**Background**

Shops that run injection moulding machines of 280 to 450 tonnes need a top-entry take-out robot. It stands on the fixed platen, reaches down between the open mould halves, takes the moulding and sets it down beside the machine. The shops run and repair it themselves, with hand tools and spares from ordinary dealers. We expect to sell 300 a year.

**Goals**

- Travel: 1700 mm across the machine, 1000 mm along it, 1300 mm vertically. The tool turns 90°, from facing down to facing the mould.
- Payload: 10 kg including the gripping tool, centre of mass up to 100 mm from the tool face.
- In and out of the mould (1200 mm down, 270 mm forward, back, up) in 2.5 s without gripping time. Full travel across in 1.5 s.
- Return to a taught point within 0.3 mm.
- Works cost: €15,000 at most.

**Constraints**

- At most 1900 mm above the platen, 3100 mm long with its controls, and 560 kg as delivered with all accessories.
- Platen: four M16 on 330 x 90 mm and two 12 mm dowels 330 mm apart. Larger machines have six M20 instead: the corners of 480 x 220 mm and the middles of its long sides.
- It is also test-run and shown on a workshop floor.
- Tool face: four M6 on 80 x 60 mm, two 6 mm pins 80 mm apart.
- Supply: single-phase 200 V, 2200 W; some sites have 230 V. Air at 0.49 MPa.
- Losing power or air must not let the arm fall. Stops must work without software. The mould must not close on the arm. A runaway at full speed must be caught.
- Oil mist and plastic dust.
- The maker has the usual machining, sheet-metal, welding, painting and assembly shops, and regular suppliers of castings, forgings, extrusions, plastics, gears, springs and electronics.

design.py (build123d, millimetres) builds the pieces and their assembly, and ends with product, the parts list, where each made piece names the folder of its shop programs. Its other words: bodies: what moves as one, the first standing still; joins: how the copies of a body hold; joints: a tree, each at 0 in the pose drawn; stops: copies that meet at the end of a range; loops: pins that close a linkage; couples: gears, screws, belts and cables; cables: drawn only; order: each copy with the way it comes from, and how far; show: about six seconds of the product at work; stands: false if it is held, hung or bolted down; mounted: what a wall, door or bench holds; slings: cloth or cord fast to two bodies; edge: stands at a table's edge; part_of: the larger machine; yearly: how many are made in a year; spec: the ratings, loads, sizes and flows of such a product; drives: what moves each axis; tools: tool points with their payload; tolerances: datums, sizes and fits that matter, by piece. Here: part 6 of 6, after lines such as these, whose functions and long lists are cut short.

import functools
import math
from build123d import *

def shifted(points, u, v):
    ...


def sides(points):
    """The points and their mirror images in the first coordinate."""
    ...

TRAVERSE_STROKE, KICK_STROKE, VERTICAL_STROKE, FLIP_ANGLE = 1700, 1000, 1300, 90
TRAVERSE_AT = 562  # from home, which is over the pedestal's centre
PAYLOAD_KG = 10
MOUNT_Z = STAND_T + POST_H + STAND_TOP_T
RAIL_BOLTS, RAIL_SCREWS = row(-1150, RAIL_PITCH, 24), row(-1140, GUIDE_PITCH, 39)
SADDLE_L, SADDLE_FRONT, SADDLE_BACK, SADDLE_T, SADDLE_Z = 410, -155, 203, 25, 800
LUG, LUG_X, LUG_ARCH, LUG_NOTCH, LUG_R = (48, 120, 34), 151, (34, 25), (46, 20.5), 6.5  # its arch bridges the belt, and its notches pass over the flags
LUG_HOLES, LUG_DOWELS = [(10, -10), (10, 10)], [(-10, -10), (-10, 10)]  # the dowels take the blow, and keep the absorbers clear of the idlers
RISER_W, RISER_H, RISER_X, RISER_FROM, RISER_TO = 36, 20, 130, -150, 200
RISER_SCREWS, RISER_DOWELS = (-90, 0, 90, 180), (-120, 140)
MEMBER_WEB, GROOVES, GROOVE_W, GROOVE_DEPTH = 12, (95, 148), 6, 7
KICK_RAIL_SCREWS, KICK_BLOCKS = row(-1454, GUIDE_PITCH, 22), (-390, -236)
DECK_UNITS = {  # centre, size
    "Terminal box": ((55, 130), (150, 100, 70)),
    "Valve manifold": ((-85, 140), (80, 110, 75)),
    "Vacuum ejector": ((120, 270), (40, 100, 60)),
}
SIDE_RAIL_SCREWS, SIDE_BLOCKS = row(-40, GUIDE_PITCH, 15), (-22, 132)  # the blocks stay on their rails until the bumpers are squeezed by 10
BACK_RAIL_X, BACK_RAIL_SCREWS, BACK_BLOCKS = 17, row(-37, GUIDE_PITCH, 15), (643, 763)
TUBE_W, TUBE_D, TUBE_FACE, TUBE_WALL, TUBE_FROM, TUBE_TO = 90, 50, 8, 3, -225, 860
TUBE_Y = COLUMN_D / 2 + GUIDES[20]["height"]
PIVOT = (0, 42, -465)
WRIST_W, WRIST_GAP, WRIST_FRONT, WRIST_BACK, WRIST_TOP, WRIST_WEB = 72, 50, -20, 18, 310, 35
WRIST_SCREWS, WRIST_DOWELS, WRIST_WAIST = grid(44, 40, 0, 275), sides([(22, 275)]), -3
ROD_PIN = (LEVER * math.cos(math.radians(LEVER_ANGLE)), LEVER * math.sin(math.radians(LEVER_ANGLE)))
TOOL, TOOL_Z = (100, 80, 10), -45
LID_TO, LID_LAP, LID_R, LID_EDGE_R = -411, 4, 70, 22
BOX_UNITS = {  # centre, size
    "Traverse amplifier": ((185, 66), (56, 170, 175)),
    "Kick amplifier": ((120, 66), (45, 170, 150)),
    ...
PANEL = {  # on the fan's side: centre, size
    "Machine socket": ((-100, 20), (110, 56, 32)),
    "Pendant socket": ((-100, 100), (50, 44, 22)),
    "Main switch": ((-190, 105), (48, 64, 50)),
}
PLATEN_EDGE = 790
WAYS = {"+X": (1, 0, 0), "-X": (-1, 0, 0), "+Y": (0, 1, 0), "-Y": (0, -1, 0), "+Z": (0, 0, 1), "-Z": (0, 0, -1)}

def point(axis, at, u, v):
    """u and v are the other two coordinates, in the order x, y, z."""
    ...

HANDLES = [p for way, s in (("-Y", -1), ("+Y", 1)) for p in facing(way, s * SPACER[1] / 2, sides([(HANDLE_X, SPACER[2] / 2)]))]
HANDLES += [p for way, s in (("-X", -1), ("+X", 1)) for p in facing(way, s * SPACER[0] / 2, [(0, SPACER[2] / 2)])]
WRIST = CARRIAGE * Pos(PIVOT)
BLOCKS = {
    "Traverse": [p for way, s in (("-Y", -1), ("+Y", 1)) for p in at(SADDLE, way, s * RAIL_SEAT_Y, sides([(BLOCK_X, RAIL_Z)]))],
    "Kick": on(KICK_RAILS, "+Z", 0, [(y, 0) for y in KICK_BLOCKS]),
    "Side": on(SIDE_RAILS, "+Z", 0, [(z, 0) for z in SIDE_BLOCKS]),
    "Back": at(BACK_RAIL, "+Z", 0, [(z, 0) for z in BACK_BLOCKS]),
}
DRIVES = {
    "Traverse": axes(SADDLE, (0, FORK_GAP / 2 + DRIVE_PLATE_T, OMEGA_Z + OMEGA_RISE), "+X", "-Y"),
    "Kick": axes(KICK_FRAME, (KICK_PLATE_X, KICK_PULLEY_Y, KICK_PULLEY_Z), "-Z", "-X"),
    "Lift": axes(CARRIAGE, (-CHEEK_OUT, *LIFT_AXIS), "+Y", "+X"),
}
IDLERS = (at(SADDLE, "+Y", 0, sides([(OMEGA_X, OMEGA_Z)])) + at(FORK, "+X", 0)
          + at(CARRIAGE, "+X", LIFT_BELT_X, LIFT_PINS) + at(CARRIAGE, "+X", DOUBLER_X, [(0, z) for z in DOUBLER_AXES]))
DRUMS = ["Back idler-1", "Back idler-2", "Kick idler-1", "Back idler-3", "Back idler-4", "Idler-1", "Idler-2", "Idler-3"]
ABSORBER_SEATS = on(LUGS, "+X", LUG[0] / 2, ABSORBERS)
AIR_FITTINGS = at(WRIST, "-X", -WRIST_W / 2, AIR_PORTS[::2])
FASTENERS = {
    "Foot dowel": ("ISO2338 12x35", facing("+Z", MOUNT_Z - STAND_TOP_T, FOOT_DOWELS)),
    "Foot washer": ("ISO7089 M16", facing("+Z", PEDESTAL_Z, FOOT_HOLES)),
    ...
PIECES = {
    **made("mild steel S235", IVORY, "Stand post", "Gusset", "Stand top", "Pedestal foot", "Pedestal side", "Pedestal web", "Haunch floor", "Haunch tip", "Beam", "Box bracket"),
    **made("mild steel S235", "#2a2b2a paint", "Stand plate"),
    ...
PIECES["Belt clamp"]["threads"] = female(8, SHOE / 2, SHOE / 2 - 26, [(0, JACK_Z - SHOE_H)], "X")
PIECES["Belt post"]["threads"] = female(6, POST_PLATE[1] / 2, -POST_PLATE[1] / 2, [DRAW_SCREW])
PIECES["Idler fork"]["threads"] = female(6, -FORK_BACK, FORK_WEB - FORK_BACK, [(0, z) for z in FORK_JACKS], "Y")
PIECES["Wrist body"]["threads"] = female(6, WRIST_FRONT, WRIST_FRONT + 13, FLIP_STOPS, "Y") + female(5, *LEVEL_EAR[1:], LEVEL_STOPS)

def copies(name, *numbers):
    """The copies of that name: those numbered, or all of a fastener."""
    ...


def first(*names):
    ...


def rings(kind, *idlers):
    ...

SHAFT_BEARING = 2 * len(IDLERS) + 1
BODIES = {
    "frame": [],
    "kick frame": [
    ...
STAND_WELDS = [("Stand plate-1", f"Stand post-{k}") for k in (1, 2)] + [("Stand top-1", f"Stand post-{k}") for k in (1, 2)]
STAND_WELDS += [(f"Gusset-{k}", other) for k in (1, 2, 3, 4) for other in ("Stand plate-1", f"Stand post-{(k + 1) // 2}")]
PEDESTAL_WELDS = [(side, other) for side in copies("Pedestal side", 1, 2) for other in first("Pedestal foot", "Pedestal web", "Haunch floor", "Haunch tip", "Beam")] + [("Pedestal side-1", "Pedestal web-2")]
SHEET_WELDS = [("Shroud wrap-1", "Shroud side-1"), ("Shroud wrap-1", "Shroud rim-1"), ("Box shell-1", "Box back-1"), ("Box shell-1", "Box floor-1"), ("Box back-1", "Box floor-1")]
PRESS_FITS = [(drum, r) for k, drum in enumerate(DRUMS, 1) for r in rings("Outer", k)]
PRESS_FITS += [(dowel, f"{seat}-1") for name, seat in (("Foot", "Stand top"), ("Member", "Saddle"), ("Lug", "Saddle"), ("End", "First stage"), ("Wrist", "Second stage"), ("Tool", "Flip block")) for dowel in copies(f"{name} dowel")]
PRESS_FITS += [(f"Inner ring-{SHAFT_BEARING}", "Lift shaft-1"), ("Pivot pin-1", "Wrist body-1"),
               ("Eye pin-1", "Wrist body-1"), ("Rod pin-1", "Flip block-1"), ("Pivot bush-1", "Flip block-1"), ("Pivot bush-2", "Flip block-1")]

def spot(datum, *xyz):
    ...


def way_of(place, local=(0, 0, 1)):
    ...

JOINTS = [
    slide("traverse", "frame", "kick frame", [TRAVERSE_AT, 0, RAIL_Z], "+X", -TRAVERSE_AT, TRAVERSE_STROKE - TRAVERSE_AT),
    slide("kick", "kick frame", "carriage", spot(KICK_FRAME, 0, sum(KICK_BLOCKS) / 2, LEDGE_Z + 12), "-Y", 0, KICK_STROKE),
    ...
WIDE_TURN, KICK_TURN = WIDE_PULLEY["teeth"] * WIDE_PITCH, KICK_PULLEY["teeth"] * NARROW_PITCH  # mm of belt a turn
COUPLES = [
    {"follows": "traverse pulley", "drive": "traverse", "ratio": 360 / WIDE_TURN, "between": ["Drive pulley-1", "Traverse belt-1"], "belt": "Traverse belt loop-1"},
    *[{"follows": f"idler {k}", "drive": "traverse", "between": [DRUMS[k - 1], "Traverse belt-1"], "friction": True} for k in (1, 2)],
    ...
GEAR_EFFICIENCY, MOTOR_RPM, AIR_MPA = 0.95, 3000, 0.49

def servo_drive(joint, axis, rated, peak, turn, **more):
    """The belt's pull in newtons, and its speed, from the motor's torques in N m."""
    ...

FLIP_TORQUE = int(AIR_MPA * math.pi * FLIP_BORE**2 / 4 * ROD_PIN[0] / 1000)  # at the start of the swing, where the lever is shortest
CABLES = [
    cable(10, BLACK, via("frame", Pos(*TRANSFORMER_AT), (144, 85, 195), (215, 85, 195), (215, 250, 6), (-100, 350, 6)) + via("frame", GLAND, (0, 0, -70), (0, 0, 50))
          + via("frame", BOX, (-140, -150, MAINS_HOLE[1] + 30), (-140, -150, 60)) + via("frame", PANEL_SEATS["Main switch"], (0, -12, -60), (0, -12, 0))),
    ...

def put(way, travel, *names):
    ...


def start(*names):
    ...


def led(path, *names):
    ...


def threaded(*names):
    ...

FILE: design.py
def fix(name, *numbers):
    """Steps that drive a set of fasteners in along their axes, one step for each direction."""
    kind, places = FASTENERS[name]
    ways = {}
    for k in numbers or range(1, len(places) + 1):
        ways.setdefault(tuple(way_of(places[k - 1])), []).append(f"{name}-{k}")
    length = float(kind.partition("x")[2] or 15)
    return [put(list(way), length + 15, *names) for way, names in ways.items()]


def group(name, *steps):
    return {"group": name, "steps": [s for step in steps for s in (step if isinstance(step, list) else [step])]}


def idler_group(k):
    ends = [put(way_of(IDLERS[k - 1], (0, 0, s)), 20, inner, outer) for s, inner, outer in zip((-1, 1), rings("Inner", k), rings("Outer", k))]
    return group(f"idler {k}", start(DRUMS[k - 1]), ends[0], put(way_of(IDLERS[k - 1]), 40, f"Idler spacer-{k}"), ends[1])

def reducer_steps(axis, *on_shaft):
    """The reducer gets what sits on its shaft, and goes through its plate."""
    name = f"{axis.lower()} reducer"
    return [group(name, start(*first(f"{axis} reducer", f"{axis} reducer input", f"{axis} reducer output")), *on_shaft),
            put(way_of(DRIVES[axis], (0, 0, -1)), 70, f"@{name}"), *fix(f"{axis} reducer screw")]


def motor_steps(axis):
    return [put(way_of(DRIVES[axis], (0, 0, -1)), 45, *first(f"{axis} motor", f"{axis} rotor")), *fix(f"{axis} motor screw")]


def forked_idler(k, shim, fork_pin, way, pin_way):
    return [idler_group(k), put(way, 70, f"@idler {k}"), put(way, 70, *copies("Shim", shim, shim + 1)), put(pin_way, 60, f"Fork pin-{fork_pin}"), *fix("Pin set screw", fork_pin)]


def stop_steps(k):
    return [group(f"stop {k}", start(f"Stop block-{k}"), put("-Y", 20, f"Bumper-{k}")), put("+Z", 150, f"@stop {k}"), *fix("Stop screw", 2 * k - 1, 2 * k)]


def lug_steps(k):
    """On the bench, both absorbers are screwed in until their buttons stand one stroke proud, and clamped; then the lug goes onto its dowels."""
    pair = (2 * k - 1, 2 * k)
    absorbers = [put(way_of(ABSORBER_SEATS[n - 1], (0, 0, -1)), 80, f"Shock absorber-{n}", f"Absorber plunger-{n}") for n in pair]
    return [group(f"lug {k}", start(f"Stop lug-{k}"), absorbers, fix("Pinch screw", *pair)), put("-Z", 30, f"@lug {k}"), *fix("Lug screw", *pair)]


def post_steps(k, post):
    """With the stage on its back, the clamp is laid under an end of the doubling belt, and the post is screwed to it."""
    return [put("-X", 60, f"Post clamp-{k}"), put("-Y", 30, f"{post}-1"), *fix("Front clamp screw", *range(4 * k - 3, 4 * k + 1))]


def sensor_arm_steps(k):
    return [group(f"kick sensor {k}", start(f"Sensor arm-{k}"), put("+Z", 40, f"Kick sensor-{k}")), put("+Z", 80, f"@kick sensor {k}"), *fix("Sensor arm screw", 2 * k - 1, 2 * k)]


def guide_steps(axis, k, way, screws, push):
    """A rail with its two blocks, and its screws; the blocks are pushed along for those that they cover."""
    name, blocks, aside = f"{axis} rail screw", copies(f"{axis} block", 2 * k - 1, 2 * k), [450 * v for v in WAYS[push]]
    numbers = range((k - 1) * len(screws) + 1, k * len(screws) + 1)
    covered = [n for n in numbers if any((FASTENERS[name][1][n - 1].position - place.position).length < 50 for place in BLOCKS[axis])]
    last = fix(name, *covered)[0] | {"aside": {copy: aside for copy in blocks}}
    return [put(way, 60, f"{axis} rail-{k}", *blocks), *fix(name, *[n for n in numbers if n not in covered]), last]


ORDER = group(
    "robot",
    start("Stand plate-1"),
    put("+Z", 50, *copies("Stand post", 1, 2)), put("+Z", 250, *copies("Gusset", 1, 2, 3, 4)), put("+Z", 50, "Stand top-1"), fix("Foot dowel"),
    group("pedestal", start("Pedestal foot-1"), put("+Z", 50, "Pedestal side-1"), put("+Y", 200, *copies("Pedestal web", 1, 2), *first("Haunch floor", "Haunch tip")),
          put("+Y", 50, "Pedestal side-2"), put("+Z", 50, "Beam-1")),
    put("+Z", 50, "@pedestal"),
    *[led(way, *copies(name, *numbers)) for name in ("Foot washer", "Foot bolt") for numbers, way in (
        ((1, 2), [[0, 0, 47], [-200, 0, 0]]), ((3,), [[0, 0, 47], [70, 0, 0], [0, -200, 0]]), ((4,), [[0, 0, 47], [70, 0, 0], [0, 200, 0]]))],
    put("+Z", 40, *copies("Rail base", 1, 2), *copies("Flag", 1, 2)), fix("Rail base bolt"), fix("Flag screw"), put("+Y", 30, "Zone cam-1"), fix("Cam screw"), fix("Beam screw"),
    guide_steps("Traverse", 1, "-Y", RAIL_SCREWS, "+X"), guide_steps("Traverse", 2, "+Y", RAIL_SCREWS, "+X"),
    put("+Z", 40, *copies("Belt shoe", 1, 2), *copies("Belt anchor", 1, 2)), fix("Anchor screw"), put("+Z", 40, "Traverse belt-1"),
    put("+Z", 40, *copies("Belt clamp", 1, 2)), fix("Shoe screw"), put("+Z", 40, *copies("Jack nut")), fix("Jack screw"), fix("Hold-down washer"), fix("Hold-down screw"),
    put("-X", 40, "Beam cap-1"), put("+X", 40, "Beam cap-2"), fix("Beam cap screw"),
    group("tray", start("Chain tray-1"), put("-Z", 20, "Filter regulator-1"), fix("Regulator screw"), put("+Z", 20, "Tray grommet-1")), put("+Y", 60, "@tray"), fix("Tray screw"),
    put("+Y", 20, "Earth lug-2"), fix("Frame earth stud"),
    put("-Y", 40, *copies("Hanger", 1, 2)), put("+Y", 40, *copies("Hanger", 3, 4)), fix("Hanger block screw"), put("+Y", 60, "Zone sensor-1"),
    group("saddle", start("Saddle-1"), fix("Lug dowel"), lug_steps(1), lug_steps(2), fix("Member dowel"), fix("Saddle end screw")),
    put("+Z", 60, "@saddle"), fix("Hanger screw"), put("+Z", 70, "Traverse sensor-1"),
    group("traverse drive", start("Traverse motor plate-1"), reducer_steps("Traverse", put("-Y", 50, "Drive pulley-1"), fix("Pulley set screw", 1)), motor_steps("Traverse"),
          put("-Y", 70, *copies("Traverse pin", 1, 2)), put("-Y", 70, *copies("Shim", 2, 4)), idler_group(1), idler_group(2), put("-Y", 70, "@idler 1"), put("-Y", 70, "@idler 2"),
          put("-Y", 40, *copies("Shim", 1, 3)), put("-Y", 40, "Idler plate-1")),
    put("+Z", 100, "@traverse drive"), fix("Drive plate screw"), threaded("Traverse belt loop-1"),
    put("+Y", 150, "Traverse chain-1"), fix("Tray chain screw"), fix("Tray chain nut"), put("+Z", 30, "Chain arm-1"), fix("Chain arm screw"), fix("Saddle chain screw"),
    put("-Y", 80, *copies("Skirt", 1, 2)), fix("Skirt screw"),
    put("+Z", 60, *copies("Riser", 1, 2)), put("+Z", 100, *first("Left member", "Right member")), fix("Member screw"),
    put("+X", 60, "Switch bracket-1"), fix("Switch bracket screw"), put("+X", 30, "Switch block-1"), fix("Switch screw"),
    guide_steps("Kick", 1, "+Z", KICK_RAIL_SCREWS, "-Y"), guide_steps("Kick", 2, "+Z", KICK_RAIL_SCREWS, "-Y"),
    stop_steps(1), stop_steps(2),
    group("nose", start("Nose plate-1"), put("+Y", 20, *copies("Bumper", 3, 4))), put("-Y", 40, "@nose"), fix("Nose plate screw"),
    put("+Y", 30, "Tail plate-1"), fix("Tail plate screw"),
    group("kick drive", start("Kick motor plate-1"),
          reducer_steps("Kick", put("-X", 50, "Kick pulley-1"), fix("Kick set screw")), motor_steps("Kick")),
    put("+Z", 120, "@kick drive"), fix("Kick plate screw"),
    group("fork", start("Idler fork-1"), forked_idler(3, 5, 1, "+Y", "+X")), put("+Z", 100, "@fork"), put("+Z", 80, "Fork jack nut-1"), put("+Z", 80, "Fork jack nut-2"), fix("Fork jack screw"),
    put("+Z", 150, "Carriage base-1"), fix("Base block screw"), put("+Z", 150, "Kick packer-1"), threaded("Kick belt-1"), led([[0, 0, 10], [60, 0, 0], [0, 0, 150]], "Kick clamp-1"), fix("Kick clamp screw"),
    sensor_arm_steps(1), sensor_arm_steps(2),
    group("lift drive", start("Left cheek-1"), reducer_steps("Lift"),
          group("lift shaft", start("Lift shaft-1"), put("+Y", 20, "Key-1"), put("+X", 100, "Drive pulley-2"), fix("Pulley set screw", 2), put("+X", 20, f"Inner ring-{SHAFT_BEARING}", f"Outer ring-{SHAFT_BEARING}")),
          put("+X", 60, "@lift shaft"), fix("Shaft set screw"),
          put("+X", 30, "Cylinder seat-1"), fix("Seat screw"), put("+X", 30, *copies("Lift pin", 1, 2, 3)), put("+X", 160, *copies("Long sleeve", 1, 2, 3)),
          [step for k in (4, 5, 6) for step in (idler_group(k), put("+X", 100, f"@idler {k}"))], put("+X", 60, *copies("Short sleeve", 1, 2, 3))),
    group("arm", start("First stage-1"), fix("End dowel"),
          guide_steps("Side", 1, "-X", SIDE_RAIL_SCREWS, "+Z"), guide_steps("Side", 2, "+X", SIDE_RAIL_SCREWS, "+Z"), guide_steps("Back", 1, "+Y", BACK_RAIL_SCREWS, "-Z"),
          group("foot", start("Stage foot-1"), forked_idler(7, 7, 2, "-Z", "-X"), put("+Z", 20, *copies("Bumper", 5, 6, 7))), put("-Z", 30, "@foot"), put("-Z", 30, "Rod plate-1"), fix("Foot end screw"),
          group("head", start("Stage head-1"), forked_idler(8, 9, 3, "+Z", "-X"), put("-Z", 20, *copies("Bumper", 8, 9, 10))), put("+Z", 30, "@head"), fix("Head end screw"),
          threaded("Doubling belt-1"), post_steps(1, "Belt post"), post_steps(2, "Tension post"), fix("Draw screw"),
          put("-X", 60, "Doubler clamp-1"), put("+Y", 30, "Clamp packer-1"), fix("Back clamp screw"),
          put("-Y", 30, "Lift belt-1"), put("-Y", 30, *copies("Lift clamp", 1, 2)), fix("Lift clamp screw"),
          group("tube", start("Second stage-1"), fix("Wrist dowel"), put("-X", 20, "Flag-3"), fix("Tube flag screw"), put("+X", 20, *copies("Tube grommet", 1, 2)), put("-X", 20, "Tube grommet-3")),
          put("+Y", 30, "@tube"), fix("Tube block screw"), fix("Packer screw"), put("+Z", 30, "Tube cap-1"), fix("Tube cap screw"),
          put("-Y", 120, "@lift drive"), put("+X", 40, "Right cheek-1"), fix("Cheek block screw"), fix("Post washer"), fix("Post screw"),
          threaded("Lift belt loop-1"), fix("Lift jack nut"), fix("Lift jack screw"),
          put("+Z", 1050, *first("Balance cylinder", "Balance rod")), fix("Rod nut")),
    put("+Z", 400, "@arm"), fix("Cheek screw"), motor_steps("Lift"),
    put("+Z", 130, "Arm sensor bracket-1"), fix("Arm bracket screw"), put("-X", 40, "Arm sensor-1"),
    group("wrist", start("Flip block-1"), put("-X", 25, "Pivot bush-1"), put("+X", 25, "Pivot bush-2"), fix("Tool dowel"), put("-Z", 20, "Tool plate-1"), fix("Tool plate screw"),
          put("+Z", 40, *first("Flip cylinder", "Flip rod")), fix("Rod pin"),
          group("wrist body", start("Wrist body-1"), fix("Level stop nut"), fix("Level stop"), put("-X", 20, *copies("Air fitting", 1, 2))),
          put("-Y", 100, "@wrist body"), fix("Pivot pin"), fix("Eye pin"), fix("Flip stop nut"), fix("Flip stop")),
    put("-Y", 120, "@wrist"), fix("Wrist screw"),
    put("+X", 60, *first("Fixed chain bracket", "Moving chain bracket")), fix("Fixed bracket screw"), fix("Moving bracket screw"),
    put("+X", 70, "Arm chain-1"), fix("Arm chain screw"), fix("Arm chain nut"), put("+X", 30, "Shroud standoff-1"),
    group("tower", start("Tower plate-1"), put("-X", 30, "Hose holder-2", "Sensor box-1"), fix("Holder screw"), fix("Sensor box screw"), fix("Hose set screw", 2), put("+X", 20, "Tower grommet-1")),
    put("-X", 60, "Tower foot-1"), put("-X", 60, "@tower"), fix("Tower foot screw"), put("-X", 120, "Tower cover-1"), fix("Tower cover screw"),
    group("shroud", start("Shroud wrap-1"), put("+X", 20, "Shroud side-1"), put("-X", 20, "Shroud rim-1")),
    put("-Y", 320, "@shroud"), fix("Shroud front screw"), fix("Shroud side screw"),
    put("+Z", 30, "Hose trough-1"), fix("Trough screw"), put("-X", 20, "Flank plate-1"), put("+X", 20, "Flank plate-2"), fix("Flank screw"),
    group("deck", start("Deck-1"), put("+Z", 30, "Hose holder-1"), fix("Deck holder screw"), fix("Hose set screw", 1)), put("+Z", 30, "@deck"), put("+Z", 30, *copies("Hood bar", 1, 2), *first(*DECK_UNITS)), fix("Deck screw"), fix("Deck unit screw"),
    put("+Z", 150, "Left hood-1"), put("+X", 100, "Right hood-1"), fix("Hood screw"), put("-Y", 60, "Nose cap-1"), fix("Nose cap screw"),
    fix("Bracket bolt"),
    group("box", start("Box back-1"), put("-Y", 30, "Box shell-1"), put("-Z", 30, "Box floor-1"),
          put("+X", 20, *copies("Rivet nut", 1, 2)), put("-X", 20, *copies("Rivet nut", 3, 4)), put("+Y", 40, "Box bracket-1"), fix("Box screw"), put("-Y", 30, "Harness grommet-1"),
          put("-X", 20, "Vent grille-1"), fix("Grille screw", 1, 2, 3, 4), fix("Grille nut", 1, 2, 3, 4),
          put("-Y", 260, *first(*BOX_UNITS), *copies("Board standoff", 1, 2, 3, 4), "Earth lug-1"), fix("Box unit screw"), fix("Earth stud"), put("-Y", 260, "Control board-1"), fix("Board screw"),
          put("+X", 30, *first(*PANEL), "Mains gland-1"), fix("Socket screw"), fix("Socket nut"),
          led([[-10, 0, 0], [0, -160, 0]], "Fan-1"), put("+X", 20, "Fan guard-1"), fix("Fan screw"),
          group("lid", start("Box lid-1"), put("+X", 20, "Lid filter-1"), fix("Grille screw", 5, 6, 7, 8), fix("Grille nut", 5, 6, 7, 8), fix("Lid front screw"), fix("Lid front nut")),
          put("-Y", 60, "@lid"), fix("Lid screw")),
    put("+Y", 500, "@box"),
    put("-Y", 300, "Transformer-1"),
    group("spacer", start("Platen spacer-1"), [put(way_of(p), 20, f"Handle-{k + 1}") for k, p in enumerate(HANDLES)], fix("Handle screw")), put("+X", 300, "@spacer"),
)["steps"]


def positions(zone, axis, level, points):
    """Holes whose axes lie within a zone of that diameter."""
    return [{"at": point(axis, level, *p), "position": zone} for p in points]


# Two round dowels go into two round holes only if these lie close to their places: each pair is reamed from one zero, or in one bushed jig.
DOWEL_ZONE, JIG_ZONE = 0.04, 0.05
TOLERANCES = {
    "Saddle": positions(DOWEL_ZONE, "Z", SADDLE_T / 2, sides([(RISER_X, y) for y in RISER_DOWELS])) + positions(DOWEL_ZONE, "Z", 6, sides(shifted(LUG_DOWELS, LUG_X, 0))),
    "Stop lug": positions(DOWEL_ZONE, "Z", -6, LUG_DOWELS),
    **{f"{name} member": positions(DOWEL_ZONE, "Z", MEMBER_WEB / 2, [(s * RISER_X, y) for y in RISER_DOWELS]) for name, s in (("Left", -1), ("Right", 1))},
    "Second stage": positions(JIG_ZONE, "Y", TUBE_FACE / 2, shifted(WRIST_DOWELS, 0, PIVOT[2])),
    "Wrist body": positions(DOWEL_ZONE, "Y", TUBE_Y - PIVOT[1] - 5, WRIST_DOWELS),
}

product = {
    "name": "Top-entry take-out robot",
    "yearly": 300,
    "pieces": PIECES,
    "bodies": BODIES,
    "joins": [[a, b, "weld"] for a, b in STAND_WELDS + PEDESTAL_WELDS + SHEET_WELDS]  # MIG fillets on plate, TIG seams on sheet
    + [[a, b, "press"] for a, b in PRESS_FITS] + [[nut, "Box shell-1", "crimp"] for nut in copies("Rivet nut", 1, 2, 3, 4)],
    "joints": JOINTS,
    "loops": [{"between": ["flip rod", "tool"], "at": spot(WRIST, 0, *ROD_PIN), "axis": [1, 0, 0]}],
    "stops": [{"joint": "flip", "at": angle, "between": ["Tool plate-1", stop]} for angle, stop in ((0, "Level stop-1"), (FLIP_ANGLE, "Flip stop-1"))],
    "couples": COUPLES,
    "slings": [["Traverse chain-1", "frame", "kick frame"], ["Arm chain-1", "carriage", "second stage"]],  # they roll on their links and never pull taut
    "drives": [
        servo_drive("traverse", "Traverse", 2.4, 7, WIDE_TURN),
        servo_drive("kick", "Kick", 1.3, 3.8, KICK_TURN),
        servo_drive("vertical", "Lift", 2.4, 7, WIDE_TURN, brake=True),
        {"joint": "flip", "by": ["Flip cylinder-1", "Flip rod-1"], "rated": FLIP_TORQUE, "peak": FLIP_TORQUE, "speed": 130},
    ],
    "tools": [{"on": "Tool plate-1", "at": spot(WRIST, 0, 0, TOOL_Z), "payload_kg": PAYLOAD_KG}],
    "cables": CABLES,
    "order": ORDER,
    "tolerances": {name: {"general": "ISO 2768-mK", "features": features} for name, features in TOLERANCES.items()},
    "show": [
        {"move": {"traverse": -TRAVERSE_AT, "kick": 680, "flip": FLIP_ANGLE}, "seconds": 0.9},
        {"move": {"vertical": 600}, "seconds": 0.8},
        {"move": {"kick": 950}, "seconds": 0.4},
        {"move": {"kick": 680}, "seconds": 0.4},
        {"move": {"vertical": 0}, "seconds": 0.8},
        {"move": {"traverse": TRAVERSE_STROKE - TRAVERSE_AT}, "seconds": 1.3},
        {"move": {"vertical": 450, "flip": 0}, "seconds": 0.8},
        {"move": {"vertical": 0}, "seconds": 0.6},
    ],
    "stands": False,
    "mounted": ["Stand plate-1", "Box floor-1", "Transformer-1", "Platen spacer-1"],  # only the stand is anchored; the others just stand on the floor
    "part_of": "injection moulding machine",
    "edge": [0, -1, PLATEN_EDGE],
    "spec": {
        "grams": 506000,
        "size": [2816 + LID_TO, None, MOUNT_Z + 1622],
        "volts": 200, "watts": 2200,
        "flows": [{"of": "air", "bar": 10 * AIR_MPA, "in": spot(fitting, 0, 0, 12), "out": spot(fitting, 0, 0, 2 - WRIST_W), "bore": 2.5} for fitting in AIR_FITTINGS],  # gripper and vacuum
        "loads": [{"on": "Tool plate-1", "newtons": 10 * PAYLOAD_KG, "way": [0, 0, -1]}],
    },
}
